**Kick-off: foldable toy camera quadcopter**

Our client, a consumer toy brand, wants a camera quadcopter that folds into a small carrying case. It is for families flying in dry rooms and calm gardens. We make it under contract, 200,000 a year. The client supplies the hand remote (2.4 GHz) and the case.

**Size and mass**
- Ready to fly, with everything fitted: within 330 x 330 mm.
- Folded: within 150 x 185 x 55 mm. Anything taken off first may lie in the lid.
- Flying mass: 110 g.

**Flight**
- About 10 minutes (0.17 h) per charge from one 3.7 V lithium cell, with about 15 W going to the motors in hover.
- Brushing a wall must not bring the propellers into contact with it.

**Pictures**
- Live video to a phone. The user sets the front view by hand, anywhere from level to straight down, and it stays there.
- A second, fixed view looks straight down.

**Battery**
- A user swaps it without tools. It charges from the client's USB micro-B cable, and never while the craft can fly.

**Handling loads**
- 10 N by hand on an arm at its rotor, sideways or downwards.
- 10 N on the front camera, and 10 N on the power button.
- A 10 N sideways knock at a propeller's hub.
- 1.2 N upwards at whatever protects a propeller, because children will lift the craft by it.

**Standards**
- EN 71-1 and EN IEC 62115.

**Cost**
- 15 US dollars ex works, without remote and case. A motor and its electronics must stay under 1 dollar per rotor.

**Our shop**
- We are a plastics moulder with hand assembly lines. Plan on no more than one side slide in any mould.
- Small moulded bores hold ±0.035 mm, no better.

Please come back with a layout, the numbers behind it, and an honest list of what falls short.

**Design reasoning**

**What hovering costs**

At 110 g each rotor lifts 0.27 N. My sum of the pieces comes to about 126 g, so I size for 0.31 N.

Small propellers straight on the motors would be simplest. At 55 mm across, though, the ideal power for 0.31 N is 2.3 W per rotor; at 115 mm it is 1.1 W. With one cell and ten minutes, the large, slow propeller wins.

It needs 3.3 mN·m at 5,600 rpm. One dollar per rotor rules out brushless motors with three-phase controllers, which leaves a brushed coreless motor of 8 x 16 mm switched by one transistor. That motor gives 0.68 mN·m per ampere and stalls at 4.9 A, or 3.3 mN·m. Driving the propeller directly would stall it, so it is geared.

A 9-tooth pinion on a 46-tooth gear gives 5.1 to 1. With 90% efficiency the motor supplies 3.3 / (5.1 x 0.9) = 0.72 mN·m, and with its idle current draws 1.25 A. At 3.0 V, four motors take 15 W.

**Rotor places and folding**

The rotors stand 125 mm apart fore and aft. Propellers of 115.5 mm leave 9.5 mm between the discs.

Arms hinged at the body's sides, 92 mm apart fore and aft, would be about 47 to 50 mm long. Folded along the body, the front and rear rotor axes would pass each other by some 5 mm, so the pods would collide or have to be stacked. I put the hinges on four fixed stubs instead, which leaves arms of 33 mm. After 128° of folding, the two pods on one side lie 2.7 mm apart.

Their inner faces then stand 24 to 26 mm from the centreline. The body is 28.5 mm at its shoulders, so it narrows to a waist of 20 to 21 mm there. The price is width: 100 mm over the folded pods.

The blades cannot lie along the body, because those on one side would meet. Turned parallel at 50° to it, they clear each other and make the package 167 mm wide.

**Holding an arm open**

The rotors turn so that their reaction pushes every arm towards folding: 4.9 mN·m flat out, 14 at stall. A separate spring and ball in each hinge would add eight small pieces. Instead, a tapered leaf moulded into the lower shell clicks into notches in the arm's knuckle. Its tooth is steep against folding and shallow against unfolding. I estimate that it seats the arm with over 20 mN·m and lets go near 110, which is 3.3 N at the pod. Both are to be tested.

The ends of the slot in the stub's wall are the stops. They sit close to the hinge, so 10 N at the pod becomes an estimated 60 to 70 N there. The stub's roof is thicker at that point, and the arm's shoulders are square, so contact lies right under the roof.

**Thrust, torque and the shaft**

The 1.5 mm steel shaft runs in two sintered bronze bushes, 14.7 mm apart between their faces. Ball bearings would be wasted on 0.46 N of thrust. Thrust passes from propeller to screw, hub, shaft, shaft head and gear, whose hub runs against the lower bush.

A 10 N knock at the propeller's seat acts 10 mm above the middle of the upper bush. It bends the shaft to 100 N·mm / 0.33 mm³ = 300 MPa, which hardened steel bears. The upper bush takes 16 N, 8 mm above the root of its ABS tower: 128 N·mm / 22 mm³ = 6 MPa.

Bores vary by ±0.035 mm, so the press fits are generous: 0.08 mm for the hub and 0.09 mm on three flats for the pinion. The gear is only 0.04 mm tight and relies on a knurl. Two flats drive the propeller, so its screw carries no torque.

**A body in layers**

Two half shells would have to trap the arms, close over the board and hide the plugs all at once. I use a lower shell, a frame, a top cover and a separate nose. The frame closes the hinges first. The flight board then lies on top of it in the open while ten plugs go in.

Frame and shell may shrink unequally. The frame's seats in the shell are therefore slots, 0.3 mm longer than wide, that point at the body's middle. They stay close in the direction the detents push.

**Cameras and propeller protection**

The front camera tilts on two pins, and two EPDM pads hold its setting by friction. The downward camera sits in the floor.

Full rings round the propellers would add mass that the craft cannot spare. Each guard is two struts and a bow about 9 mm outside the blade tips. It pushes into the pod on two unequal pegs, so it fits one way up only, and a clip holds it. The guards come off before folding.

Saving mass cannot justify leaving a child's fingers a way to blades whose tips run at 34 m/s in hover, so before release each guard must become a cage, fitted in a new way, that keeps a finger probe out all round. At 3.7 V the rotors lift only about 25 g more than the craft weighs (0.2 x 126 g), and climbing and steering need that, so the cages call for stronger motors in larger pods. None of this is in the model yet: it still has the open bow guards on their two pegs, and the 8 x 16 mm motors in the present pods.

**A battery that leaves the craft**

The cell (50 x 25 x 9 mm, 1 Ah) sits in a closed case with its charger and USB receptacle. The pack slides in from the tail, and thumb and finger free its latch. The receptacle is in the pack's side and the body covers it, so charging in flight is impossible.

**Materials and moulds**

At 200,000 a year every plastic piece is injection moulded.
- **ABS**, with walls near 1 mm and 0.7° of draft, for body, arms and battery.
- **Polypropylene** for propellers and guards, which get hit.
- **Acetal on nylon** for the gears, and nylon for the propeller hubs.
- **Clear polycarbonate** for the headlights.

Most windows and notches where mould halves shut on each other lean 3°, which saves slides. Only nose and arm need one. The four arms are alike and share a tool, as do the two camera halves. The shaft is cold headed, hardened and ground.

Bought parts are motors, bushes, lamps, cell, connectors, switch, barometer, video board, camera modules, feet and 32 tapping screws in two sizes.

**Wires past the hinges**

Two motor wires and two lamp wires run along each arm's channel and round the hinge boss. A shroud on the gear cover keeps them out of the open stop. Folding takes up as much as 6.5 mm of wire, and a loop in the body has over 10 to give. The battery plug is soldered under the flight board and drops with it into a notch, so there are no supply leads.

**Assembly and service**

1. Build each arm complete. The motor's plug goes first through the split in its sleeve, and the hub is pressed on while an anvil still reaches the shaft's head.
2. Screw the nose to the lower shell and fit the video board.
3. Set the arms on, lower the frame and drive the hinge screws.
4. Fit the board, plug in, and screw the cover on from below.
5. Add feet, propellers, battery and guards.

A propeller comes off with one screw. The pod's lower cover is trapped round the hinge post, so reaching the gears means opening the body and lifting out the arm.

**Verdict against the brief**

- **Open size:** met as laid out, about 285 x 293 mm of 330 x 330 over the guards. The cages must keep within that.
- **Folded size:** met as laid out, 134 x 167 x 48.5 mm of 150 x 185 x 55, with the blades parallel and the guards off. Still to be checked: larger pods, which have only the 2.7 mm between them to grow into, and room for four cages in the lid.
- **Mass 110 g:** missed, about 126 g by estimate. The walls are already near 1 mm and a smaller cell would cost flight time, so before release the client must agree to a higher mass, with the cages weighed in.
- **Motor power:** to be tested; the sum gives 15 W in hover at 126 g, which the cages will raise. Video, lamps, board and losses add about 2 W.
- **Ten minutes:** to be tested. It needs 17 W x 0.17 h = 2.9 Wh of the cell's 3.7, and more with the cages, but the craft lands when the cell falls to 3.7 V, which may well come sooner, as that is about such a cell's mean voltage under load. Its discharge curve has to show how much larger the cell must be, or how far below 3.7 V stronger motors must fly.
- **Wall contact:** to be tested with the cages. The present bow stands outside the tips but below them, and the blades are open from above.
- **Views:** both provided, with a tilt of 0 to 90°. The hold is to be tested, as is live video from the bought Wi-Fi board to a phone.
- **Battery:** met for charging only outside the craft, as the body covers the receptacle. Swapping needs no tools, but the latch's strain and life over many swaps have to be worked out.
- **10 N on an arm:** to be tested. Downwards, the channel sees about 11 MPa; the hinge's boss and collars are not worked out. Sideways, the outer edge of the open stop will bed in, so its bearing face has to be sized before release. Towards folding, the detent gives way near 3.3 N; what guard and blades then strike is still to be worked out.
- **10 N on camera and button, 10 N at a hub:** to be tested. The shaft and tower figures leave margin: 300 MPa against a yield above 600, and 6 against about 40.
- **1.2 N on a guard:** to be tested on the cage and its new fitting; the present guard sees about 17 MPa in its larger peg. At 126 g the true lift is slightly more.
- **EN 71-1, EN IEC 62115:** missed, since a child's fingers can reach the blades past the open guards. The cage's openings, stiffness, mass and fitting have to be worked out first, then the motors and pods that can carry it. All else in both standards is to be tested.
- **Shop limits:** met for slides, with one at most. The hub and pinion fits allow for ±0.035 mm, though the loosest pinion may slip at stall. The gear's fit is to be tested: its loosest bore is barely tight on the knurl. Both need a firmer grip before release: the pinion from a smaller bore, as the motor's shaft is smooth, and the gear from a smaller bore or a coarser knurl.
- **Cost:** not costed. Quotes are needed for the 15 dollars, and for 1 dollar per rotor with the stronger motors. Brushed motors, moulded-in detents and shared tools serve it.

Other weak spots:
- Full thrust is only 1.5 times the weight on a full cell, and about 1.2 times at 3.7 V. The pod has no room for a larger motor.
- The motors may reach some 70 °C in the rotor wash that cools them; that is a rough estimate, to be measured on the stronger motors, whose ABS sleeves must still grip when hot.
- Charging at 0.3 A takes over three hours.
- Reversing all four rotors would press the arms against their open stops. As laid out, the detents must hold them.

design.py (build123d, millimetres) builds the pieces and their assembly, and ends with product, the parts list, where each made piece names the folder of its shop programs. Its other words: bodies: what moves as one, the first standing still; joins: how the copies of a body hold; joints: a tree, each at 0 in the pose drawn; after: joints that move first; holds_by: the pair that keeps a setting, or hand, or load; stops: copies that meet at the end of a range; couples: gears, screws, belts and cables; followers: pushed along until they touch; cables: drawn only; order: each copy with the way it comes from, and how far; show: about six seconds of the product at work; comes_out: pulls right out; limbs: a latch, tab or flap that bends as part of its piece; yearly: how many are made in a year; spec: the ratings, loads, sizes and flows of such a product; drives: what moves each axis; tools: tool points with their payload; balances: it walks, flies, swims or balances; tolerances: datums, sizes and fits that matter, by piece. Part 1 of 3:

FILE: design.py
"""Folding toy camera quadcopter. The nose points to -x; the origin lies on the floor between the rotors."""

import functools
import math

from build123d import *



WALL, RIB, DRAFT = 1.0, 1.1, 0.7
SHUT_OFF = 3  # the draft of notches and windows, at whose edges the mould's halves shut on each other
CORNER_R, ROOT_R = 0.6, 0.3  # in the corners between walls, and at the roots of ribs and bosses
PLAY, CRUSH, NIP, BITE = 0.2, 0.09, 0.05, 0.04  # across a moulded slip fit; across crush ribs; across three flats; across a knurl

# Body: half of its plan from nose to tail, and the heights at which its side changes slope
PLAN = [(-76, 24), (-26, 28.5), (-15, 21), (14, 20), (22, 23), (47, 22.5), (54, 17)]
BELLY_Z, KNEE_Z, BELT_Z, EAVE_Z, PEAK_Z = 2.2, 6.5, 14.5, 28.5, 38
BELLY_INSET, BELLY_WALL = 3.5, 1.15
FLOOR_Z = BELLY_Z + BELLY_WALL
ROOF_INSET = [7.5, 7, 7, 8, 8.5, 5.5, 2.5]  # of each edge of the plan, at PEAK_Z
CROWN = [(-78, 22.5, 1.5), (-68, 27.5, 1.5), (-57, 31.5, 1.5), (-44, 34.3, 1.5), (-30, 36, 2), (-12, 36.6, 3.5), (6, 36.4, 5.5), (24, 35.4, 7), (42, 33.4, 7), (58, 30.6, 7)]  # x, height, sag
CROWN_W, SHOULDER_R = 32, 2.5
NOSE_FACETS = [((-72, 0, 23.5), 180, 48), ((-72, 0, 23.5), 180, -25), ((-65, 20, 20.5), 135, 28), ((-65, 20, 20.5), 135, -20), ((-50, 0, BELLY_Z), 180, -80)]  # a point, heading, rise: brow, chin, lamp, cheek, throat
NOSE_X, TAIL_X = -54.5, PLAN[-1][0]
SEAM_Z, DECK_Z = 13, 23.7  # lower shell to frame, frame to cover
LIFT, RAMP_X = 3.5, (13, 21)  # both seams, and the rear arms, step up by LIFT

# Top cover
HOOD = [(-66, 11.5), (NOSE_X, 21)]  # the tongue that lies between the headlights
SCOOP, SCOOP_W = [(-58, 31.3), (-53.3, 31.3), (-50, 33.3)], 11.8
GRILLE_X, GRILLE_SLOTS, GRILLE_PITCH, GRILLE_SLOT = -51.7, 11, 2, (3.6, 1)
GILL_X, GILL_Y, GILL = (28.3, 33.3), 18, (3, 4.6)
VENT_X, VENT_SLOTS, VENT_PITCH, VENT = 44.5, 5, 4, (8, 2.4)
TURRET, TURRET_D, TURRET_Z = (49.6, 15.6), 6.4, 33
DIMPLE, DIMPLE_D, DIMPLE_Z = (-13, 3), 1.4, 36.3
BUTTON_X, BUTTON_D, BUTTON_TOP = -30, 7, 36.4
BUTTON_SEAT, BUTTON_FLOAT = 34, 0.5  # the float keeps the cover from holding the switch down
TOWERS = [(-46, 20.5, 20), (40, 17.6, 20 + LIFT)]  # the body screws: x, y, and where boss and tower meet

# Nose, headlights and camera
LENS = [(14.8, 6.5), (19.8, 6.5), (24, 14.7), (24, 24), (22, 27), (13.8, 25.6), (15.3, 20.5)]  # seen from the front
LENS_T, LENS_FLANGE, LENS_GAP = 3.3, 0.8, 1.2  # depth along x, flange and gap behind it
LAMP_X, LAMP_Y, LAMP_Z = -56.6, 19.3, 20.6
EYE_D, EYE_X, EYE_Z = 4.6, -73, 23.7
BULKHEAD_Z, BULKHEAD_T, BULKHEAD_W = 16, 1.2, 30  # it spans the shell, and stands so wide above the seam
PORTAL_W = 47.4  # between the ribs at the front of the frame
NOSE_SCREW, LUG_W, LUG_T, LUG_Z = (-51.4, 11.9), 3.6, 2, 12.5  # the nose's two lugs pass through the bulkhead and are screwed down behind it
CAMERA_X, CAMERA_Z, CAMERA_L, CAMERA_W, CAMERA_H, CAMERA_TILT = -61, 12.3, 10, 14, 8, 90
PIN_D, PIN_Y, RIBBON_W = 2.4, 9.6, 6
PAD, PAD_R, PAD_Y, PAD_SQUEEZE = (4, 6, 3), 1, 5.1, 0.45  # two rubber pads brake the camera with about 25 mN m
PAD_X = CAMERA_X + CAMERA_H / 2 + PAD[2] - PAD_SQUEEZE
MODULE_W, MODULE_T, BARREL_D, BARREL_L = 5.5, 2, 4.6, 3  # camera module
BELLY_CAMERA_X = -20.3
VIDEO_X, VIDEO_Z, VIDEO = -37, 4.6, (24, 20, 0.8)
FEET, FOOT_D = [(-42, 15.5), (30, 13)], 8
TABS = [(-22, 23), (4, 18.2)]
BELLY_VENTS = [(VIDEO_X, 5, 3.6, 12, 1.6), (21, 9, 6, 18, 4)]  # x, count, pitch, length, width

# Stubs, in the frame of their hinge: along the open arm, and across it away from the fold
STUBS = {"front": [(-27, -9.5), (-3, -7.2), (2, -6), (6, -1.8), (6, 4.2), (3.5, 7), (-27, 9.5)],
         "rear": [(-32, -7), (1, -6.3), (5, -4), (6.2, 1), (4.2, 6), (-1, 9.3), (-22, 14.5)]}
STUB_CHAMFER, WING_T = 1.1, 1.2
LEDGE, LEDGE_Z = 0.6, (18, 19)  # the step in the leading side of each front stub
FOLD = 128
HINGE_Z, HINGE_POST_D, HINGE_BOSS_D, HINGE_FLOAT = 13.5, 5.5, 4, 0.25  # the frame's boss stands in a collar of the floor
STOP_PAD_X, STOP_SHOULDER_X = -4, 6.5  # a stub's roof is thicker from here to its end, and the arm's shoulders under it are square up to here
SLOT_PLAY = 0.3  # the frame's seats in the lower shell are slots, so much longer than wide, which take up unequal shrinkage
KNUCKLE_D, KNUCKLE_Z = 8.2, 17.05
KNUCKLE_R = KNUCKLE_D / 2 - 0.05  # at its foot
SHROUD_R, SHROUD_ANGLES = 3.2, (42, 135)  # it turns with the arm and keeps the wires out of the open stop
# The detent holds an arm against either stop with over 20 mN m and lets go at about 110, or 3.3 N on the pod
DETENT_ANGLE = 180 - FOLD / 2  # so that two notches serve open and folded arms of either hand
LEAF_R, LEAF_L, LEAF_T, LEAF_Z, LEAF_POST_D = 4.45, 11.8, (1.3, 3.2), (17.2, 22), 5  # the leaf: inner face, length, tip and root, heights, post
NOTCH_R, NOTCH_W, NOTCH_LEAD = 3.2, 1.7, 1.5  # floor; width between its lips; degrees by which it pulls the arm past the stop
NOTCH_LIP = math.sqrt(KNUCKLE_R ** 2 - (NOTCH_W / 2) ** 2)
TOOTH_H, FLANKS = 0.6, (60, 25)  # degrees from the tangent: steep against folding, and shallow against unfolding, which would dig the tooth in
LEAF_PRELOAD, LEAF_PEG_D = 0.4, 2  # the frame's peg braces the post

# Arms, along x from their hinge, at the height of the front pair
ARM = 33
ROTORS = {"front": ((-63.5, 71), 120, 0), "rear": ((61.5, 69.5), 60, LIFT)}  # place, heading of the arm, lift
CORNERS = [("front", 1), ("front", -1), ("rear", 1), ("rear", -1)]
PROPELLER_ANGLES, STOWED_ANGLE = [-12.5, -22, -43.5, 74.5], 50
BEAM_W, BEAM_X, BEAM_EDGE = 7.5, 3.4, 1
POD_Z, RIM_Z, ARM_Z, COVER_WALL = 7, 14.3, 22, 1.05
FOLD_SLOT_TOP = ARM_Z + HINGE_FLOAT + 0.05
POD_R, POD_BACK, POD_FLANK = 12, 15.8, 20
CONE_Z, CONE_RIBS, CONE_RIB_PITCH = 26.3, 4, 36
EAR_Y, EAR_D, EAR_Z = 9.2, 4.7, 25.8
MOTOR_HOOD_Z, HOOD_EYE_D, BRIDGE_W, BRIDGE_Z, DUCT_X, DUCT_W = 32.6, 3.4, 2.4, 30, 16.85, 1.8
# The rotor's wash enters the hood, runs down along the motor and through two slots of its sleeve, and leaves by the pod's floor
AIR_GAP, AIR_SLOT_W, AIR_SLOT_ANGLE, POD_VENTS, POD_VENT_PITCH, POD_VENT = 0.5, 2.4, 45, 4, 3.4, (10, 1.2)
SPLIT_W = 2.4  # the motor's plug passes edgewise
COVER_SCREW = (23, 6)
ARM_LAMP_X, ARM_LAMP_Z, SHADE_D, SHADE_Z = 13.2, RIM_Z + 0.3, 5, 9.5

# Drive
MODULE, PINION_TEETH, GEAR_TEETH, SHIFT, BACKLASH = 0.4, 9, 46, 0.3, 0.05
MOTOR_X = ARM - MODULE * (PINION_TEETH + GEAR_TEETH) / 2 - BACKLASH
MOTOR_D, MOTOR_L, MOTOR_Z, MOTOR_SHAFT_D, MOTOR_SHAFT_L = 8, 16, 13.2, 1, 4.5
PINION_Z, PINION_W, GEAR_Z, GEAR_W = 9.1, 3, 9.6, 2
SHAFT_D, SHAFT_Z, SHAFT_L, SHAFT_HEAD = 1.5, 9, 27.5, (2.6, 0.6)
SEAT_D, SEAT_L = 1.6, 2.8  # the gear's knurled seat; the gear slips over the rest of the shaft
GATE_R, GATE_D, GATE_DEPTH = 4.4, 1.4, 0.4  # a sunk spot on a spoke of the gear
BUSH_D, BUSH_L, TOWER_D, TOWER_Z = 4, 2, 6, (12.3, 31)
END_PLAY = 0.15  # at each end, with the gear on the shaft's head and the hub's bore on its tip
HUB_FIT, BORE_BAND = 0.08, 0.035  # the hub is so much tighter than its ground shaft; its bore and the pinion's are moulded within plus or minus the band
SPIGOT_D, SPIGOT_FLATS, SPIGOT_H = 3.8, 3, 2.2

# Propeller: radius, leading and trailing edge in plan, and their heights
HUB_D, BOSS_D, BOSS_Z, BOSS_H = 5, 7.4, 40, 5
BLADE = [(2, 2.4, -2.4, 43.3, 41.7), (6, 3.4, -3.3, 43.5, 41), (10, 5.3, -6.2, 43.8, 39.2), (14, 7.1, -9.8, 44, 37.2), (18, 8.1, -11.7, 44.1, 36.3), (22, 8.2, -11.4, 44.1, 36.6),
         (26, 7.9, -10.6, 44.1, 37.2), (30, 7.5, -9.8, 44, 37.8), (34, 7, -9, 44, 38.4), (38, 6.5, -8.2, 43.9, 39), (42, 6, -7.4, 43.8, 39.6), (46, 5.5, -6.6, 43.7, 40.2),
         (50, 5, -5.8, 43.6, 40.7), (54, 4.5, -5, 43.5, 41.2), (58, 4, -4.2, 43.4, 41.7)]
BLADE_R, TIP_R = 57.6, 4.2
BLADE_EDGE, BLADE_CAMBER = 0.55, 0.05

# Guard, about its rotor: angle, radius and height of half the bow; radius, height, width and depth of a strut
BOW = [(0, 69.3, 31), (11, 68.3, 29), (22, 68, 26), (33, 69.8, 25), (42, 74.5, 26.5), (47, 77.5, 30.5), (51, 80, 36.5)]
BOW_D = 2.7
STRUT = [(12.7, 17.5, 3.6, 3.6), (31, 17.6, 3.3, 3.7), (50, 19.8, 3, 3.4), (69.6, 25, 2.3, 2.3)]
STRUT_ANGLES = (40, 33)  # at the pod, at the bow
SADDLE_ANGLE, SADDLE_T, SADDLE_H = 56, 1.5, 4
PEGS, PEG_X, GUARD_TRAVEL = [(6, 3.2), (-6, 2.4)], -1.2, 20  # y and diameter: unequal, so that a guard fits one way up only
PEG_PAD_X = 8  # each peg is gripped in the pod's wall from here, and again in the tower's rib
CLIP_X, CLIP_T, CLIP_H, CLIP_BARB, CATCH_X = 3.2, 1.2, 3.6, 0.8, 5.7  # the guard's clip, and the end of the rib behind which it clicks

# Battery module
BATTERY_X, BATTERY_W, BATTERY_Z, BATTERY_TOP, BATTERY_WALL, BATTERY_LEAD = -12, 28.3, 3.9, 16.15, 1, 0.8
LID_Z = BATTERY_TOP - BATTERY_WALL
RIDGE_W, RIDGE_H = 0.4, 0.3  # the energy director, drawn as moulded; it melts into the case's rim
CELL, CELL_X = (50, 25, 9), 1
LATCH_X, LATCH_W, LATCH_T, LATCH_BEND, LATCH_DIP = 38, 17, 1.7, 5.5, 1.45
LATCH_TOP, PANEL_X, PANEL_W = LID_Z + LATCH_T, 28, 23  # the lid is as thick as the latch round its root
BARB_X, BARB_H = 52.6, 1.25  # the barb is square, so that a pull cannot lift it
GRIP_L, GRIP_RIBS, GRIP_PITCH, HEEL_Z = 7, 3, 2, 12.4  # thumb and finger pinch the latch's pad and the case's heel
JACK_W, JACK_H, JACK_NECK, JACK_PITCH, JACK_DEPTH = 9.6, 5, 8.2, 5, 6.5
BLADE_T, BLADE_H, BLADE_L, BLADE_Z, KEY_D, KEY_Z = 0.8, 2.4, 5, -2.1, 1, -1.3  # the plug's blades and key, from its top
CHARGER_X, CHARGER_W, CHARGER_T = (BATTERY_X + 1.2, CELL_X - 0.4), 25.8, 0.8
CHARGER_TOP = LID_Z - JACK_H
USB, USB_AT = (7.5, 5, 2.5), (-5.1, -11.25)  # USB micro-B receptacle, in the left side: the bay covers it in flight
CHARGE_LAMP, CELL_PADS = (-0.8, 8.3), [(-1.7, 2.5), (-1.7, -2.5), (-0.5, 11.4)]  # plus, minus, thermistor
BAY_W, BAY_TOP, RAIL_Z, BATTERY_TRAVEL = BATTERY_W + PLAY, SEAM_Z + LIFT, 9, 70
GUIDE_Y, GUIDE_Z = 12.3, 20  # the frame's two guides hold the battery down from the mouth to the plug
BAY_WALL_X, BAY_WALL_T = BATTERY_X - 3.5, 1.2

# Flight board
BOARD_X, BOARD_W, BOARD_T, BOARD_Z = (-42, 19), 34, 0.8, 25.2
BOARD_TOP = BOARD_Z + BOARD_T
BOARD_SCREW, BOARD_RESTS = (-17, 14), [(-39.5, 14.5), (10.5, 14.5)]
MOTOR_SOCKETS = [(-24.5, 12.4, 90), (-24.5, -12.4, -90), (14.4, 5.55, 0), (14.4, -5.55, 0)]
LAMP_SOCKETS = [(-32.6, 13.7, 90), (-32.6, -13.7, -90), (15.7, 13.7, 0), (15.7, -13.7, 0)]
SOCKETS = [(-39.3, 6.2, 180), (-39.3, -6.2, 180)]  # headlights, video
MOTOR_JACK, LAMP_JACK, WIRE_JACK = (2, 2, 7.9, -2.7, 4.1, 2), (2, 1, 4, -1.7, 2.6, 2.9), (4, 1.25, 6.8, -1.6, 2.6, 3.4)  # poles, pitch, width, back, mouth, height
PLUG_GRIP = 1.2
SUPPLY_X, AERIAL_PAD, BAROMETER = BAY_WALL_X + BAY_WALL_T / 2, (1.8, 11.4), (-1, -12.6)
DECK_OPENING = [(-52, 16), (-44, 16), (-43, 12), (12, 12), (14, 17.4), (35, 17.4), (36, 12), (50, 12)]
WIRE_WAY = (-35, -21.5, 19, 23.3)
SWITCH_H, SWITCH_TRAVEL = 5, 0.25
FOAM, FOAM_WINDOW, FOAM_T, FOAM_R = (7.6, 7), (4.2, 3.6), 2, 1

# Pan-head tapping screws for plastics: diameter and length; pilots are 0.8 d
SMALL_SCREW, LARGE_SCREW = (1.4, 5), (1.7, 6)
SMALL_PILOT, LARGE_PILOT, SMALL_HOLE, LARGE_HOLE, WELL_D = 1.1, 1.35, 1.6, 1.9, 3.6
LED_D = 3
MOTOR_WIRE, SIGNAL_WIRE, CELL_TAB = 0.8, 0.55, 0.2  # 26 and 30 AWG; the thickness of a 4 mm tab

ALONG_X = Plane.YZ.location  # lays what is drawn along z along x
SIDES = (1, -1)


def polar(r, angle, z=0, about=(0, 0)):
    return (about[0] + r * math.cos(math.radians(angle)), about[1] + r * math.sin(math.radians(angle)), z)


def lean(height, draft=DRAFT):
    return abs(height) * math.tan(math.radians(draft))


def both_sides(half):
    return [*half, *((x, -y) for x, y in reversed(half))]


def inset(points, by):
    """The polygon with its edges moved inwards, all alike or each by its own amount."""
    edges = list(zip(points, points[1:] + points[:1]))
    turn = math.copysign(1, sum(a[0] * b[1] - b[0] * a[1] for a, b in edges))
    lines = []
    for (a, b), d in zip(edges, by if isinstance(by, list) else [by] * len(points)):
        n = Vector(a[1] - b[1], b[0] - a[0]).normalized() * turn
        lines.append((n.X, n.Y, n.X * a[0] + n.Y * a[1] + d))
    return [((c * e - f * b) / (a * e - d * b), (a * f - d * c) / (a * e - d * b)) for (a, b, c), (d, e, f) in zip(lines[-1:] + lines, lines)]


def faceted(points, levels):
    """A solid of flat facets through the polygon, as inset at each level (z, inset)."""
    rings = [[(x, y, z) for x, y in inset(points, by)] for z, by in levels]
    sides = [[a[i - 1], a[i], b[i], b[i - 1]] for a, b in zip(rings, rings[1:]) for i in range(len(points))]
    return Solid(Shell([Face(Wire.make_polygon(corners)) for corners in [rings[0], *sides, rings[-1]]])).fix()


def prism(points, z0, z1, draft=DRAFT):
    """The polygon at z0, widening by its draft towards z1."""
    return faceted(points, [(z0, 0), (z1, -lean(z1 - z0, draft))])


def bar(x0, x1, y0, y1, z0, z1, draft=DRAFT):
    """A rib or pocket: the rectangle at z0, widening by its draft towards z1."""
    return prism([(x0, y0), (x1, y0), (x1, y1), (x0, y1)], z0, z1, draft)


def post(x, y, z0, z1, d, draft=DRAFT):
    """A boss or bore: d across at z0, widening by its draft towards z1."""
    foot = Plane((x, y, z0), z_dir=(0, 0, z1 - z0))
    return Solid.make_cone(d / 2, d / 2 + lean(z1 - z0, draft), abs(z1 - z0), foot) if draft else Solid.make_cylinder(d / 2, abs(z1 - z0), foot)


def bore(x, y, z0, z1, d, lead=0.2):
    """A seat from its mouth at z0 to z1, with a lead-in."""
    return post(x, y, z0, z1, d, 0) + post(x, y, z0 + math.copysign(lead, z1 - z0), z0, d, 45)


def crush_seat(x, y, z0, z1, d, lead=0.2, room=CRUSH, nip=NIP):
    """A seat for a smooth part d across: three flats grip it by nip; between them the bore is d + room."""
    flats = prism([polar(d - nip, angle, 0, (x, y))[:2] for angle in (60, 180, 300)], z0, z1, 0)
    return (post(x, y, z0, z1, d + room, 0) & flats) + post(x, y, z0 + math.copysign(lead, z1 - z0), z0, d - nip, 45)


def pilot(x, y, z0, z1, d):
    """A tapping screw's hole from its mouth at z0 to z1, d across half way down."""
    return post(x, y, z1, z0, d - lean(z1 - z0)) + post(x, y, z0 + math.copysign(0.2, z1 - z0), z0, d, 45)


def edges_at(part, z):
    """The edges that lie level at height z."""
    return part.edges().filter_by(lambda edge: all(abs((edge @ t).Z - z) < 1e-3 for t in (0, 0.5, 1)))


def rooted(rib, z, way=1):
    """A rib or boss that stands on (way 1) or hangs from (way -1) the level face at z, with a fillet round its root."""
    ground = bar(-100, 100, -100, 100, z, z - way * 30, 0)
    with BuildPart() as body:
        add([ground, rib])
        fillet(edges_at(body, z).filter_by(lambda edge: edge.center().length < 100), ROOT_R)
        add(ground, mode=Mode.SUBTRACT)
    return body.part


def across(points, half_width):
    """A side view (x, z), extruded across the body."""
    return Solid.extrude(Face(Wire.make_polygon([(x, -half_width, z) for x, z in points])), (0, 2 * half_width, 0))


def under(z):
    """All that lies below a seam which steps up by LIFT towards the tail."""
    return across([(-120, -40), (-120, z), (RAMP_X[0], z), (RAMP_X[1], z + LIFT), (120, z + LIFT), (120, -40)], 100)


def ahead(x):
    return bar(-130, x, -110, 110, -50, 90, 0)


def hinge(end, side):
    """The frame of an open arm."""
    rotor, heading, lift = ROTORS[end]
    x, y, _ = polar(-ARM, heading, 0, rotor)
    return Location((x, side * y, lift), (0, 0, side * heading))


def hand(end, side):
    """1 where the arm folds clockwise and the propeller turns anticlockwise, else -1."""
    return side if end == "front" else -side


def stub_outline(end, side):
    return [(u, hand(end, side) * v) for u, v in STUBS[end]]


def below_ledge(end, by=0.0):
    """The inset of each edge of a stub below the step in its leading side."""
    return [by - LEDGE * (end == "front" and k == len(STUBS[end]) - 2) for k in range(len(STUBS[end]))]


def detent(end, side):
    """The frame of a detent: x points from the hinge to the leaf's tooth."""
    return hinge(end, side) * Rot(0, 0, hand(end, side) * DETENT_ANGLE)


@functools.cache
def hull(wall=0.0):
    """The skin of the body, or the room that a wall leaves inside it."""
    roof = [d + wall * math.hypot(1, d / (PEAK_Z - EAVE_Z)) for d in [*ROOF_INSET, *ROOF_INSET[-2::-1], 1]]
    with BuildPart() as crown:
        for x, z, sag in CROWN:
            with BuildSketch(Plane.YZ.offset(x)):
                with BuildLine():
                    top = z - 1.05 * wall
                    arc = ThreePointArc((-CROWN_W, top - sag), (0, top), (CROWN_W, top - sag))
                    Polyline(arc @ 1, (CROWN_W, -1), (-CROWN_W, -1), arc @ 0)
                make_face()
        loft()
    with BuildPart() as body:
        add(faceted(both_sides(PLAN), [(BELLY_Z + wall, BELLY_INSET + wall / 2), (KNEE_Z + 0.35 * wall, 0.25 + wall), (BELT_Z, wall), (EAVE_Z - 0.35 * wall, 0.35 + wall), (PEAK_Z, roof)]))
        for (x, y, z), heading, rise in NOSE_FACETS:
            for side in SIDES if y else (1,):
                out = Vector(polar(math.cos(math.radians(rise)), side * heading, math.sin(math.radians(rise))))
                split(bisect_by=Plane(Vector(x, side * y, z) - out * wall, z_dir=out), keep=Keep.BOTTOM)
        add(crown.part, mode=Mode.INTERSECT)
        back = body.faces().filter_by(GeomType.PLANE, reverse=True).sort_by(SortBy.AREA)[-1]
        fillet([edge for edge in back.edges() if edge.center().X > NOSE_X and abs(edge.center().Y) > SCOOP_W], SHOULDER_R - wall)
    return body.part


@functools.cache
def roof(wall=0.0):
    """The hull with the scoop in its bonnet and the two turrets on its tail."""
    with BuildPart() as body:
        add(hull(wall))
        scoop = [(x, z - 1.1 * wall) for x, z in SCOOP]
        add(across([(scoop[0][0] - 5, scoop[0][1]), *scoop[1:], (scoop[-1][0], 40), (scoop[0][0] - 5, 40)], SCOOP_W + wall), mode=Mode.SUBTRACT)
        add([post(TURRET[0], side * TURRET[1], TURRET_Z - 1.2 * wall, DECK_Z, TURRET_D - 2 * wall) for side in SIDES])
    return body.part


def hood(play=0.0):
    """What the top cover takes of the nose."""
    return prism(inset(both_sides([*HOOD, (NOSE_X + 3, HOOD[1][1] + 2.5)]), -play), 40, DECK_Z + 1, 0)


def make_top_cover():
    with BuildPart() as cover:
        add(roof())
        add(roof(WALL), mode=Mode.SUBTRACT)
        add(under(DECK_Z), mode=Mode.SUBTRACT)
        add(bar(-90, NOSE_X, -40, 40, DECK_Z - 1, 40) - hood(), mode=Mode.SUBTRACT)
        bosses = [post(x, side * y, z, 40, HINGE_BOSS_D) for x, y, z in TOWERS for side in SIDES]  # they pass through the deck and locate the cover
        for boss in [*bosses, post(BUTTON_X, 0, BUTTON_SEAT, 40, BUTTON_D + 2.6)]:
            add(boss & hull(WALL / 2))
        add([pilot(x, side * y, z, EAVE_Z + 2, LARGE_PILOT) for x, y, z in TOWERS for side in SIDES], mode=Mode.SUBTRACT)
        with BuildSketch(Plane.XY.offset(EAVE_Z)):
            with Locations((GRILLE_X, 0)), GridLocations(0, GRILLE_PITCH, 1, GRILLE_SLOTS):
                Rectangle(*GRILLE_SLOT)
            with Locations((VENT_X, 0)), GridLocations(0, VENT_PITCH, 1, VENT_SLOTS):
                RectangleRounded(*VENT, 0.8)
            with Locations(*[(x, side * GILL_Y) for x in GILL_X for side in SIDES]):
                RectangleRounded(*GILL, 0.8)
            with Locations((BUTTON_X, 0)):
                Circle(BUTTON_D / 2 + 0.2)
        extrude(amount=12, mode=Mode.SUBTRACT)
        with BuildSketch(Plane.XY.offset(TURRET_Z)):  # a ring round the boss of each turret
            with Locations(*[(TURRET[0], side * TURRET[1]) for side in SIDES]):
                Circle(TURRET_D / 2 - 0.8)
                Circle(TURRET_D / 2 - 1.8, mode=Mode.SUBTRACT)
        extrude(amount=-0.3, mode=Mode.SUBTRACT)
        add(post(*DIMPLE, DIMPLE_Z, PEAK_Z, DIMPLE_D, 10), mode=Mode.SUBTRACT)
    return cover.part


def stub(end, side, wall=0.0):
    """The skin of a stub above the seam, or the room inside it."""
    top, chamfer_size = DECK_Z - wall, STUB_CHAMFER - 0.55 * wall
    at = lambda z: wall + lean(z - SEAM_Z)
    low, high = (z - wall / 3 for z in LEDGE_Z)
    levels = [(SEAM_Z - wall, below_ledge(end, at(SEAM_Z) - lean(wall))), (low, below_ledge(end, at(low))), (high, at(high)), (top - chamfer_size, at(top - chamfer_size)), (top, at(top) + chamfer_size)]
    return faceted(stub_outline(end, side), levels).moved(hinge(end, side))


def fold_slot(end, side):
    """What the arm sweeps; its two ends are the stops, which meet the arm's shoulders close under the roof."""
    top, shoulder = FOLD_SLOT_TOP, ARM_Z - BEAM_EDGE
    half = BEAM_W / 2 - lean(shoulder - RIM_Z) - lean(top - shoulder, SHUT_OFF) + 0.02
    corner = polar(half, -FOLD - 90)[:2]
    sweep = [(0, half), (14, half), (14, -18), polar(18, -FOLD, 0, corner)[:2], corner]
    return prism([(u, hand(end, side) * v) for u, v in sweep], top, SEAM_Z - 1, SHUT_OFF).moved(hinge(end, side))


def deck_openings():
    x0, x1, y0, y1 = WIRE_WAY
    wire_ways = [bar(x0, x1, side * y0, side * y1, DECK_Z - 2, DECK_Z + 1, 0) for side in SIDES]
    return [prism(both_sides(DECK_OPENING), DECK_Z - 2, EAVE_Z, 0), *wire_ways, *(post(x, side * y, z, z + 5, HINGE_BOSS_D + 0.3, 0) for x, y, z in TOWERS for side in SIDES)]


def frame_front(behind=0.0):
    return bar(-90, NOSE_X + PLAY + behind, -35, 35, SEAM_Z - 1, DECK_Z + 1)


def portal():
    """The way from the frame into the nose, between two ribs."""
    return bar(NOSE_X - 1, NOSE_X + 3, -PORTAL_W / 2, PORTAL_W / 2, DECK_Z - WALL, SEAM_Z - 1, SHUT_OFF)


def latch_way():
    """The notch above the battery's mouth through which the thick part of its lid passes."""
    return bar(TAIL_X - 3, TAIL_X + 3, -PANEL_W / 2 - 0.4, PANEL_W / 2 + 0.4, BAY_TOP + LATCH_TOP - BATTERY_TOP, BAY_TOP - 1)


def wire_crossing():
    return bar(DECK_OPENING[3][0] + 1, DECK_OPENING[6][0] - 1, -GUIDE_Y - 1.4, GUIDE_Y + 1.4, GUIDE_Z, DECK_Z + LIFT, SHUT_OFF)


def guide(side):
    """One of the rails that hold the battery down. It hangs from the deck at both ends, and the rear wires cross it between them."""
    rail = bar(BAY_WALL_X + 4, TAIL_X - WALL / 2, side * GUIDE_Y, side * (GUIDE_Y + WALL), BAY_TOP, DECK_Z + LIFT - 0.5, 0.5)
    roots = [rooted(rail, DECK_Z - WALL, -1) & ahead(RAMP_X[0]), (rooted(rail, DECK_Z + LIFT - WALL, -1) & hull(WALL / 2)) - ahead(RAMP_X[1])]
    return [end - wire_crossing() for end in (rail & under(DECK_Z - 0.5), *(root - deck_openings()[0] for root in roots))]


def frame_room():
    """The room under the deck, rounded where deck and walls meet."""
    with BuildPart() as room:
        add(hull(WALL) & under(DECK_Z - WALL))
        deck = room.edges().filter_by(lambda edge: edge.bounding_box().min.Z > DECK_Z - 2 * WALL and edge.center().X > NOSE_X - 2)
        fillet(deck.filter_by(lambda edge: abs(edge.center().Y) > GUIDE_Y or edge.center().X > TAIL_X - 2 * WALL), CORNER_R)
    return room.part


def make_frame():
    with BuildPart() as frame:
        add(hull() & under(DECK_Z))
        add([stub(*corner) for corner in CORNERS])
        add(under(SEAM_Z), mode=Mode.SUBTRACT)
        add(frame_room(), mode=Mode.SUBTRACT)
        add([stub(*corner, WALL) for corner in CORNERS], mode=Mode.SUBTRACT)
        for corner in CORNERS:  # a solid corner backs the open stop, and a pad in the roof ties it to the hinge's boss
            for block in (bar(2.7, 9, hand(*corner) * 3, hand(*corner) * 10, SEAM_Z + PLAY, DECK_Z), bar(STOP_PAD_X, 9, -12, 12, FOLD_SLOT_TOP, DECK_Z)):
                add(block.moved(hinge(*corner)) & stub(*corner, WALL / 2))
        add([fold_slot(*corner) for corner in CORNERS], mode=Mode.SUBTRACT)
        add((bar(NOSE_X, NOSE_X + PLAY + RIB, -35, 35, SEAM_Z + PLAY, DECK_Z - WALL / 2) & hull(WALL / 2)) - portal())
        add(frame_front(), mode=Mode.SUBTRACT)
        add(deck_openings(), mode=Mode.SUBTRACT)
        add(latch_way(), mode=Mode.SUBTRACT)
        with Locations(*[hinge(*corner) for corner in CORNERS]):  # hinge bosses with their thrust collars
            add([post(0, 0, HINGE_Z + 0.3, DECK_Z - 0.5, HINGE_BOSS_D), post(0, 0, HINGE_Z, HINGE_Z + 0.3, HINGE_BOSS_D - 0.6, 45), post(0, 0, ARM_Z + HINGE_FLOAT, DECK_Z - 0.5, HINGE_BOSS_D + 2)])
            add(pilot(0, 0, HINGE_Z, ARM_Z + HINGE_FLOAT, LARGE_PILOT), mode=Mode.SUBTRACT)
        with Locations(*[leaf_root(*corner) for corner in CORNERS]):  # pegs that brace the detents' posts
            add([post(0, 0, LEAF_Z[1] - 1.5, DECK_Z - 0.5, LEAF_PEG_D), post(0, 0, LEAF_Z[1] - 1.9, LEAF_Z[1] - 1.5, LEAF_PEG_D - 0.8, 45)])
        for side in SIDES:  # the board's posts
            add(guide(side))
            add([post(x, side * y, BOARD_Z, DECK_Z - 0.5, 1.8) for x, y in BOARD_RESTS])
            x, y = BOARD_SCREW[0], side * BOARD_SCREW[1]
            add([post(x, y, BOARD_Z, DECK_Z - 0.5, 3.2), post(x, y, BOARD_TOP - SMALL_SCREW[1] - 1.6, DECK_Z - 0.5, 3.2)])
            add(pilot(x, y, BOARD_Z, BOARD_TOP - SMALL_SCREW[1] - 0.6, SMALL_PILOT), mode=Mode.SUBTRACT)
        add(bar(BATTERY_X + BLADE_L, BATTERY_X + BLADE_L + RIB, -GUIDE_Y - 0.5, GUIDE_Y + 0.5, GUIDE_Z, DECK_Z))  # ties both sides
    return frame.part


def wells(more=0.0):
    """The pockets in which the heads of the body and hinge screws lie."""
    deep = [post(x, side * y, z - WALL + more, 0, WELL_D + 2 * more, 0.55) for x, y, z in TOWERS for side in SIDES]
    return deep + [post(0, 0, HINGE_Z - WALL + more / 2, SEAM_Z - 2, WELL_D + 2 * more).moved(hinge(*corner)) for corner in CORNERS]


def shell_front():
    return bar(-90, NOSE_X, -35, 35, BULKHEAD_Z + 0.5, 0)


def battery_mouth():
    return bar(TAIL_X - 4.4, TAIL_X + 5, -BAY_W / 2, BAY_W / 2, FLOOR_Z + 0.2, DECK_Z, SHUT_OFF)


def flank(r, angle):
    """How far from a notch's middle a flank through its lip lies at radius r."""
    return NOTCH_W / 2 + (r - NOTCH_LIP) / math.tan(math.radians(angle))


def leaf_outline(end, side):
    """A detent's leaf, tapering to its tooth. It is drawn unbent, LEAF_PRELOAD into its notch."""
    (tip, root), (steep, shallow), crest = LEAF_T, FLANKS, KNUCKLE_R - TOOTH_H
    tooth = [(r - LEAF_PRELOAD, way * flank(r, angle)) for r, way, angle in ((LEAF_R + LEAF_PRELOAD, 1, steep), (crest, 1, steep), (crest, -1, shallow), (KNUCKLE_R, -1, shallow))]
    points = [(LEAF_R, LEAF_L + 1.5), *tooth, (LEAF_R + 0.3, tooth[-1][1]), (LEAF_R + tip, 0), (LEAF_R + root, LEAF_L + 1.5)]
    return [(x, hand(end, side) * y) for x, y in points]


def leaf(end, side):
    """The leaf, with a lead-in on its tooth for the arm that is set on from above."""
    lead_in = post(0, 0, LEAF_Z[1] - 0.7, LEAF_Z[1] + 0.1, 2 * (KNUCKLE_R - TOOTH_H - LEAF_PRELOAD), 50)
    return (prism(leaf_outline(end, side), *LEAF_Z, -DRAFT) - lead_in).moved(detent(end, side))


def leaf_root(end, side):
    return detent(end, side) * Pos(LEAF_R + LEAF_T[1] / 2, hand(end, side) * (LEAF_L + LEAF_POST_D / 2 - 0.3), 0)


def leaf_post(end, side):
    return post(0, 0, LEAF_Z[1], SEAM_Z - WING_T, LEAF_POST_D).moved(leaf_root(end, side))


def leaf_window(end, side):
    """The room under a leaf, and the hole in the stub's floor through which it is moulded."""
    return prism(leaf_outline(end, side), LEAF_Z[0], SEAM_Z - 2, SHUT_OFF).moved(detent(end, side)) - leaf_post(end, side)


def bulkhead_notches():
    """The camera's ribbon passes through the middle one and the nose's lugs through two more; the outer two leave the headlights free."""
    notches = [bar(CAMERA_X + CAMERA_H / 2 - 1, NOSE_X + 3, -RIBBON_W / 2, RIBBON_W / 2, CAMERA_Z - 2, BULKHEAD_Z + 1, SHUT_OFF)]
    for side in SIDES:
        y, half = side * NOSE_SCREW[1], (LUG_W + PLAY) / 2
        notches += [bar(NOSE_X - 1, NOSE_X + BULKHEAD_T + 0.15, y - half, y + half, LUG_Z - 0.2, BULKHEAD_Z + 1, SHUT_OFF),
                    bar(-95, NOSE_X + 3, side * BULKHEAD_W / 2, side * 40, BULKHEAD_Z + 1, SEAM_Z, -SHUT_OFF)]
    return notches


def radial_slot(place, z0, z1, width, draft=0):
    """A slot that points at the middle of the body: width across at z0, widening by its draft towards z1."""
    x, y, lift = place.position
    with BuildPart() as slot:
        with BuildSketch(Plane((x, y, z0 + lift), x_dir=(x, y, 0), z_dir=(0, 0, z1 - z0))):
            SlotCenterToCenter(SLOT_PLAY, width)
        extrude(amount=abs(z1 - z0), taper=-draft)
    return slot.part


def frame_seats(end, side):
    """The slots for a hinge's boss and screw and for the peg beside them, with lead-ins. They hold closely across, the way the detent pushes."""
    collar, socket, width = hinge(end, side), leaf_root(end, side), HINGE_BOSS_D + PLAY / 2
    return [radial_slot(collar, HINGE_Z, RIM_Z, width), radial_slot(collar, RIM_Z - 0.1, RIM_Z, width, 45), radial_slot(collar, HINGE_Z - 2, HINGE_Z + 1, LARGE_HOLE),
            radial_slot(socket, HINGE_Z + 1, LEAF_Z[1], LEAF_PEG_D - lean(LEAF_Z[1] - HINGE_Z - 1), DRAFT), radial_slot(socket, LEAF_Z[1] - 0.2, LEAF_Z[1], LEAF_PEG_D, 45)]


def shell_room():
    """The room behind the bulkhead, rounded along the floor and up the bulkhead."""
    with BuildPart() as room:
        add(hull(BELLY_WALL) & bar(NOSE_X + BULKHEAD_T, 90, -50, 50, BULKHEAD_Z + 2, 0, -DRAFT))
        below_top = room.edges().filter_by_position(Axis.Z, 0, BULKHEAD_Z + 1)
        fillet([edge for edge in below_top if edge.center().Z < FLOOR_Z + 1 or edge.center().X < NOSE_X + 3], CORNER_R)
    return room.part


def make_lower_shell():
    front = NOSE_X + lean(BULKHEAD_Z)
    with BuildPart() as shell:
        add(hull() & under(SEAM_Z))
        add([prism(inset(stub_outline(end, side), below_ledge(end)), SEAM_Z - WING_T, SEAM_Z, 0).moved(hinge(end, side)) for end, side in CORNERS])
        fillet([edge for lift in (0, LIFT) for edge in edges_at(shell, SEAM_Z - WING_T + lift) if edge.is_interior], CORNER_R)  # under the stubs' floors
        add(bar(NOSE_X - 1, NOSE_X + BULKHEAD_T + 0.1, -BULKHEAD_W / 2 - 1, BULKHEAD_W / 2 + 1, BULKHEAD_Z, SEAM_Z))  # the bulkhead's top
        add(shell_room(), mode=Mode.SUBTRACT)
        inside = [bar(BAY_WALL_X, BAY_WALL_X + BAY_WALL_T - 0.2, -7, 7, LID_Z - 0.5, 0),  # takes the push and pull on the battery plug
                  post(BELLY_CAMERA_X, 0, FLOOR_Z + BARREL_L, 0, BARREL_D + 2.3)]
        for side in SIDES:
            inside += [bar(BATTERY_X - 1.3, TAIL_X, side * (BAY_W / 2 + 0.02), side * (BAY_W / 2 + 0.02 + WALL), RAIL_Z, 0),  # battery rail, stop and skid
                       bar(BATTERY_X - 1.25, BATTERY_X - 0.15, side * 9, side * (BAY_W / 2 + 0.5), KNEE_Z - 0.8, 0),
                       bar(BATTERY_X, TAIL_X - 4.5, side * 9.5, side * 10.5, BATTERY_Z, BELLY_Z),
                       bar(BAY_WALL_X - 3, BAY_WALL_X + 0.5, side * 5.3, side * (5.3 + RIB), LID_Z - JACK_H + 1, 0),  # braces the plug's wall
                       bar(VIDEO_X - 11, VIDEO_X + 11, side * 8, side * 9, VIDEO_Z, 0),
                       post(NOSE_SCREW[0], side * NOSE_SCREW[1], LUG_Z, 0, 3.2), bar(NOSE_X + 0.5, NOSE_SCREW[0], side * NOSE_SCREW[1] - 1.2, side * NOSE_SCREW[1] + 1.2, LUG_Z - 0.2, 0)]
            for x, y, z in TOWERS:
                inside += [post(x, side * y, z, 0, WELL_D + 1.9, 0.55), bar(x - RIB / 2, x + RIB / 2, side * y, side * 30, SEAM_Z - 0.5, 0)]
        for rib in inside:
            add(rooted(rib, FLOOR_Z) & hull(WALL / 2))
        for x, y in TABS:  # tabs that locate the frame
            for side in SIDES:
                tab = bar(x - RIB / 2, x + RIB / 2, side * y, side * 30, SEAM_Z + 1.5, 0)
                add([tab & hull(WALL + 0.1), tab & hull(WALL / 2) & under(SEAM_Z - 0.2)])
        add(shell_front(), mode=Mode.SUBTRACT)
        for side in SIDES:  # fingers that close the slots of the camera's pins, the camera's stops, and the pilots for the nose's lugs
            add(bar(CAMERA_X + PIN_D / 2 + PLAY, front + 0.3, side * (PIN_Y - 1.05), side * (PIN_Y + 0.15), KNEE_Z + 0.5, BULKHEAD_Z))
            add(bar(CAMERA_X + CAMERA_H / 2 + 0.09, front + 0.3, side * 1.2, side * 2.4, 4.5, CAMERA_Z))
            add(pilot(NOSE_SCREW[0], side * NOSE_SCREW[1], LUG_Z, LUG_Z + LUG_T - SMALL_SCREW[1] - 0.6, SMALL_PILOT), mode=Mode.SUBTRACT)
        add(bulkhead_notches(), mode=Mode.SUBTRACT)
        half = (JACK_NECK + PLAY) / 2
        add([bar(BAY_WALL_X - 1, BAY_WALL_X + 2, -half, half, LID_Z - JACK_H + 0.6, BULKHEAD_Z), bar(BAY_WALL_X - 0.5, BAY_WALL_X + 1.5, -half, half, LID_Z - 1.3, LID_Z, 30)], mode=Mode.SUBTRACT)
        add(battery_mouth(), mode=Mode.SUBTRACT)
        with Locations(*[hinge(*corner) for corner in CORNERS]):  # the collar that locates the frame's boss, and the ring on which the arm turns
            add([post(0, 0, RIM_Z, SEAM_Z - 0.5, HINGE_POST_D - 0.05), post(0, 0, RIM_Z - COVER_WALL - 0.05, SEAM_Z - 0.5, KNUCKLE_D - 0.6)])
        for corner in CORNERS:
            add(leaf_window(*corner), mode=Mode.SUBTRACT)
            add([leaf_post(*corner), leaf(*corner)])
            add(frame_seats(*corner), mode=Mode.SUBTRACT)
        add(wells(), mode=Mode.SUBTRACT)
        add([post(x, side * y, z - 2, z + 1, LARGE_HOLE, 0) for x, y, z in TOWERS for side in SIDES], mode=Mode.SUBTRACT)
        add(bore(BELLY_CAMERA_X, 0, FLOOR_Z + BARREL_L, FLOOR_Z, BARREL_D + PLAY), mode=Mode.SUBTRACT)
        with BuildSketch():  # cooling slots under video board and battery, and the downward camera's window
            for x, count, pitch, length, width in BELLY_VENTS:
                with Locations((x, 0)), GridLocations(pitch, 0, count, 1):
                    SlotOverall(length, width, rotation=90)
            with Locations((BELLY_CAMERA_X, 0)):
                Circle(BARREL_D / 2 - 0.7)
        extrude(amount=FLOOR_Z + 0.1, mode=Mode.SUBTRACT)
    return shell.part


def lens_window(side, more=0.0):
    """The prism along x in which a lens lies; its flange is more larger on the edges that have room."""
    outline = inset([(side * y, z) for y, z in LENS], [0, -more / 4, 0, 0, -more, -more, -more] if more > 0 else -more)
    return prism(outline, -73, NOSE_X + 1, 1).moved(ALONG_X)


def camera_pocket(wall=0.0):
    side, top = CAMERA_W / 2 + 0.25 + wall, CAMERA_Z + CAMERA_H / 2 + 0.1 + wall
    if wall:
        return bar(-side, side, -5, top, NOSE_X - 0.2, -75).moved(ALONG_X)
    return bar(-side, side, -5, top, NOSE_X + 1, -75).moved(ALONG_X)


def camera_slots():
    """The slots for the camera's pins, and the one into which its ribbon rises as it looks down."""
    r, flare, roof_z = (PIN_D + PLAY) / 2, lean(NOSE_X + 1 - CAMERA_X, SHUT_OFF), CAMERA_Z + CAMERA_H / 2
    with BuildPart() as pins:
        with BuildSketch(Plane.XZ):
            with BuildLine():
                seat = ThreePointArc((CAMERA_X, CAMERA_Z + r), (CAMERA_X - r, CAMERA_Z), (CAMERA_X, CAMERA_Z - r))
                Polyline(seat @ 1, (NOSE_X + 1, CAMERA_Z - r - flare), (NOSE_X + 1, CAMERA_Z + r + flare), seat @ 0)
            make_face()
        extrude(amount=PIN_Y - 0.6, both=True)
    return [pins.part, bar(-RIBBON_W / 2, RIBBON_W / 2, roof_z - 0.5, roof_z + 2, CAMERA_X - 1.5, NOSE_X + 1, SHUT_OFF).moved(ALONG_X)]


def make_nose():
    with BuildPart() as nose:
        add(hull())
        add(hull(WALL), mode=Mode.SUBTRACT)
        add(ahead(NOSE_X), mode=Mode.INTERSECT)
        add(camera_pocket(WALL) & hull(WALL / 2))
        for side in SIDES:  # lugs
            x, y = NOSE_SCREW[0], side * NOSE_SCREW[1]
            add(bar(y - LUG_W / 2, y + LUG_W / 2, LUG_Z + 0.04, LUG_Z + LUG_T - 0.04, x + 2, -75).moved(ALONG_X) & hull(WALL / 2))
            add(post(x, y, LUG_Z - 1, LUG_Z + LUG_T + 1, SMALL_HOLE, 0), mode=Mode.SUBTRACT)
        add(post(0, EYE_Z, EYE_X, -66, EYE_D, 2).moved(ALONG_X) - hull(WALL / 2))  # the dummy sensor in the brow
        add(bore(0, EYE_Z, EYE_X, EYE_X + 1, EYE_D / 2).moved(ALONG_X), mode=Mode.SUBTRACT)
        add([hood(PLAY), camera_pocket(), *(lens_window(side) for side in SIDES)], mode=Mode.SUBTRACT)
        add(camera_slots(), mode=Mode.SUBTRACT)
    return nose.part


def make_lens_right():
    with BuildPart() as lens:
        add(hull() & lens_window(1, -0.15))
        add(hull(WALL + 0.03) & lens_window(1, LENS_FLANGE))
        add(Pos(LENS_T, 0, 0) * hull(), mode=Mode.SUBTRACT)
        add(ahead(NOSE_X - LENS_GAP), mode=Mode.INTERSECT)
        add(post(LAMP_Y, LAMP_Z, LAMP_X, -70, LED_D + 2.2).moved(ALONG_X) & hull(WALL + 0.4))  # lamp socket
        add(bore(LAMP_Y, LAMP_Z, LAMP_X, LAMP_X - 4.4, LED_D + PLAY).moved(ALONG_X), mode=Mode.SUBTRACT)
    return lens.part


def make_lens_left():
    with BuildPart() as lens:
        add(mirror(make_lens_right(), about=Plane.XZ, mode=Mode.PRIVATE))
    return lens.part


def camera_skin(wall=0.0):
    """The outside of a camera half, or the room in it."""
    with BuildPart() as skin:
        with BuildSketch():
            with BuildLine():
                r = CAMERA_H / 2 - wall
                back = ThreePointArc((0, -r), (r, 0), (0, r))
                Polyline(back @ 1, (wall - CAMERA_L, r), (wall - CAMERA_L, -r), back @ 0)
            make_face()
            fillet(vertices().group_by(Axis.X)[0], 1.5 - wall)
        extrude(amount=CAMERA_W / 2 - wall, taper=DRAFT)
    return skin.part


def camera_notches():
    """The lens looks out of one; the ribbon leaves by the other."""
    return [post(0, 0, -CAMERA_L - 1, -CAMERA_L + 2, BARREL_D + PLAY, 0).moved(ALONG_X), bar(2, 5, -0.55, 0.55, 2.5, -1)]


def make_camera_half():
    """One of two like halves, open towards z = 0, with its pin along z; the lens looks along -x."""
    peg_x, peg_y = 0.4, 1.9
    with BuildPart() as half:
        add(camera_skin())
        chamfer(half.faces().sort_by(Axis.Z)[-1].edges(), 0.4)
        add(camera_skin(1.15), mode=Mode.SUBTRACT)
        add(post(0, 0, CAMERA_W / 2 - 0.2, PIN_Y, PIN_D, 0))
        add(bar(BARREL_L + 1.2 - CAMERA_L, BARREL_L + 2.4 - CAMERA_L, -3.3, 3.3, (MODULE_W + PLAY) / 2, CAMERA_W / 2 - 0.6))  # the module's rest
        add([post(peg_x, side * peg_y, 0, CAMERA_W / 2 - 0.6, 2.9) for side in SIDES])  # peg and socket
        add(post(peg_x, peg_y, 0, -1.5, 1.1, 0))
        add(bore(peg_x, -peg_y, 0, 2.4, 1.1 + PLAY, 0.1), mode=Mode.SUBTRACT)
        add(camera_notches(), mode=Mode.SUBTRACT)
    return half.part


def make_button():
    flange = BUTTON_SEAT - BUTTON_FLOAT - WALL
    with BuildPart() as button:
        add(post(0, 0, BUTTON_TOP, flange, BUTTON_D, 1))
        fillet(button.faces().sort_by(Axis.Z)[-1].edges(), 0.5)
        add(post(0, 0, flange + WALL, flange, BUTTON_D + 1.8))
        add(post(0, 0, BUTTON_TOP - 1.3, flange, BUTTON_D - 2, 1), mode=Mode.SUBTRACT)
        add(post(0, 0, BOARD_TOP + SWITCH_H, BUTTON_TOP - 1, 2, 1))
        with BuildSketch(Plane.XY.offset(BUTTON_TOP)):  # a ring that the finger finds
            Circle(2.4)
            Circle(1.4, mode=Mode.SUBTRACT)
        extrude(amount=-0.25, mode=Mode.SUBTRACT)
    return button.part

def pod(z0, z1, wall=0.0):
    """The teardrop of a gear pod, or the room in it, narrowing from z0 to z1."""
    r, back = POD_R - wall, POD_BACK + wall
    half = (r - (ARM - back) * math.sin(math.radians(POD_FLANK))) / math.cos(math.radians(POD_FLANK))
    with BuildPart() as body:
        with BuildSketch(Plane((0, 0, z0), x_dir=(1, 0, 0), z_dir=(0, 0, z1 - z0))):
            with BuildLine():
                arc = CenterArc((ARM, 0), r, -90 - POD_FLANK, 180 + 2 * POD_FLANK)
                Polyline(arc @ 1, (back, half), (back, -half), arc @ 0)
            make_face()
            fillet(vertices().group_by(Axis.X)[0], 2 - wall)
        extrude(amount=abs(z1 - z0), taper=DRAFT)
    return body.part


def pod_room(z, wall):
    """The room in a pod from its rim to its floor or roof at z, rounded where that meets the wall."""
    with BuildPart() as room:
        add(pod(RIM_Z, z, wall))
        fillet(edges_at(room, z), CORNER_R)
    return room.part


def beam(wall=0.0, start=0.0):
    """An arm's channel section, or the room in it."""
    half, top, edge = BEAM_W / 2 - wall, ARM_Z - wall, BEAM_EDGE - 0.55 * wall
    slope = lean(top - edge - RIM_Z)
    return faceted([(start, -half), (POD_BACK + 3, -half), (POD_BACK + 3, half), (start, half)], [(RIM_Z, 0), (top - edge, slope), (top, slope + edge)])


def sleeve_slots():
    """The split in the motor's sleeve, by which its plug and wires pass, and the two slots for its cooling air."""
    split = bar(DUCT_X - 0.1, MOTOR_X - 1, -SPLIT_W / 2, SPLIT_W / 2, TOWER_Z[0] - 0.1, ARM_Z + 0.1, SHUT_OFF)
    slot = bar(3, MOTOR_D / 2 + 2, -AIR_SLOT_W / 2, AIR_SLOT_W / 2, RIM_Z + 0.5, ARM_Z + 0.1, SHUT_OFF)
    return [split, *(slot.moved(Location((MOTOR_X, 0, 0), (0, 0, side * AIR_SLOT_ANGLE))) for side in SIDES)]


def under_knuckle():
    """The room in which the wires pass the hinge."""
    return bar(-5, BEAM_X, -5, 5, KNUCKLE_Z, RIM_Z - 1, SHUT_OFF)


def guard_sockets(mouth=ARM + POD_R + 0.5):
    """Seats with three flats for the guard's two pegs, and the window for its clip."""
    z, half = STRUT[0][1], (CLIP_T + PLAY) / 2
    holes = [crush_seat(y, z, mouth, ARM + PEG_X - 0.3, d, room=PLAY / 2) for y, d in PEGS]
    window = bar(-half - CLIP_BARB - 0.1, half, z - CLIP_H / 2 - PLAY, z + CLIP_H / 2 + PLAY, ARM + POD_R - WALL - 0.4, mouth, 0)
    return [hole.moved(ALONG_X) for hole in (*holes, window)]


def make_arm():
    deck = ARM_Z - WALL / 2
    hung = lambda rib: rooted(rib, ARM_Z - WALL, -1)
    with BuildPart() as arm:
        add([pod(RIM_Z, ARM_Z), beam()])
        add([pod_room(ARM_Z - WALL, WALL), beam(WALL, -1)], mode=Mode.SUBTRACT)
        add(under_knuckle(), mode=Mode.SUBTRACT)
        add(post(0, 0, KNUCKLE_Z, ARM_Z, 2 * KNUCKLE_R))
        half = BEAM_W / 2 - lean(ARM_Z - BEAM_EDGE - RIM_Z)  # square shoulders lean as the stops do, and bear on them right under the stub's roof
        add(bar(0, STOP_SHOULDER_X, -half, half, ARM_Z - BEAM_EDGE, ARM_Z, -SHUT_OFF))
        add(post(0, 0, HINGE_Z, ARM_Z + 1, HINGE_BOSS_D + PLAY) + post(0, 0, ARM_Z - 0.3, ARM_Z + 0.1, HINGE_BOSS_D + 0.3, 45), mode=Mode.SUBTRACT)
        notch = DETENT_ANGLE - NOTCH_LEAD
        with PolarLocations(0, 2, -notch, 2 * notch, endpoint=True):  # the detent's notches lean as its tooth does
            add(prism(both_sides([(r, flank(r, FLANKS[0])) for r in (NOTCH_R, KNUCKLE_R + 0.5)]), KNUCKLE_Z - 0.05, ARM_Z + 1, -DRAFT), mode=Mode.SUBTRACT)
        add(hung(post(MOTOR_X, 0, TOWER_Z[0], deck, MOTOR_D + 2.05)))  # motor sleeve
        add([hung(post(ARM, 0, TOWER_Z[0], deck, TOWER_D)), rooted(post(ARM, 0, TOWER_Z[1], deck, TOWER_D), ARM_Z)])
        add([hung(bar(MOTOR_X, ARM, -RIB / 2, RIB / 2, RIM_Z + 0.7, deck)), hung(bar(ARM - RIB / 2, ARM + RIB / 2, -EAR_Y, EAR_Y, RIM_Z + 0.5, deck))])  # ribs that brace the tower
        catch = (CLIP_T + PLAY) / 2 + 0.02
        add(hung(bar(ARM + CATCH_X, ARM + POD_R - WALL / 2, catch, catch + RIB, STRUT[0][1] - CLIP_H / 2, deck)) & pod(RIM_Z, ARM_Z, WALL / 2))  # the guard's clip slides along this
        for side in SIDES:  # bosses for both covers and pads for the guard
            x, y = COVER_SCREW[0], side * COVER_SCREW[1]
            add([hung(post(x, y, POD_Z + WALL + 0.2, deck, 2.9)), post(x, y, POD_Z + WALL, POD_Z + WALL + 0.2, 2.5, 45)])
            add(hung(bar(x - 1.2, x + 1.2, y, side * POD_R, RIM_Z + 0.3, deck)) & pod(RIM_Z, ARM_Z, WALL / 2))
            add(pilot(x, y, POD_Z + WALL, POD_Z + SMALL_SCREW[1] + 1.5, SMALL_PILOT), mode=Mode.SUBTRACT)
            add(hung(post(ARM, side * EAR_Y, RIM_Z + 0.2, deck, 2.9)))
            add(hung(bar(ARM - 1.2, ARM + 1.2, side * EAR_Y, side * POD_R, RIM_Z + 0.4, deck)) & pod(RIM_Z, ARM_Z, WALL / 2))
            add(pilot(ARM, side * EAR_Y, ARM_Z, ARM_Z + WALL - SMALL_SCREW[1] - 0.6, SMALL_PILOT), mode=Mode.SUBTRACT)
        for y, d in PEGS:
            pad, side = d / 2 + RIB, math.copysign(1, y)
            add(hung(bar(ARM + PEG_PAD_X, ARM + POD_R, y - side * pad, side * POD_R, STRUT[0][1] - pad, deck)) & pod(RIM_Z, ARM_Z, WALL / 2))
        with BuildPart(mode=Mode.PRIVATE) as relief:  # three crush ribs without draft grip the motor; only the room between them tapers
            add(post(0, 0, MOTOR_Z, ARM_Z, MOTOR_D + CRUSH))
            with PolarLocations(0, 3):
                add(bar(0, MOTOR_D, -0.5, 0.5, ARM_Z - 2, MOTOR_Z - 1), mode=Mode.SUBTRACT)
        with Locations((MOTOR_X, 0)):
            add([relief.part, post(0, 0, MOTOR_Z, ARM_Z, MOTOR_D - CRUSH, 0), post(0, 0, ARM_Z - 0.3, ARM_Z, MOTOR_D + 0.1, 45), post(0, 0, TOWER_Z[0] - 0.1, MOTOR_Z + 1, 5, 0)], mode=Mode.SUBTRACT)
        add([*sleeve_slots(), *guard_sockets()], mode=Mode.SUBTRACT)
        add([crush_seat(ARM, 0, TOWER_Z[0], TOWER_Z[0] + BUSH_L, BUSH_D), crush_seat(ARM, 0, TOWER_Z[1], TOWER_Z[1] - BUSH_L, BUSH_D),
             post(ARM, 0, TOWER_Z[0] + 1, TOWER_Z[1] - 1, BUSH_D - 1)], mode=Mode.SUBTRACT)  # gear and hub keep the bushes on these shoulders
    return arm.part
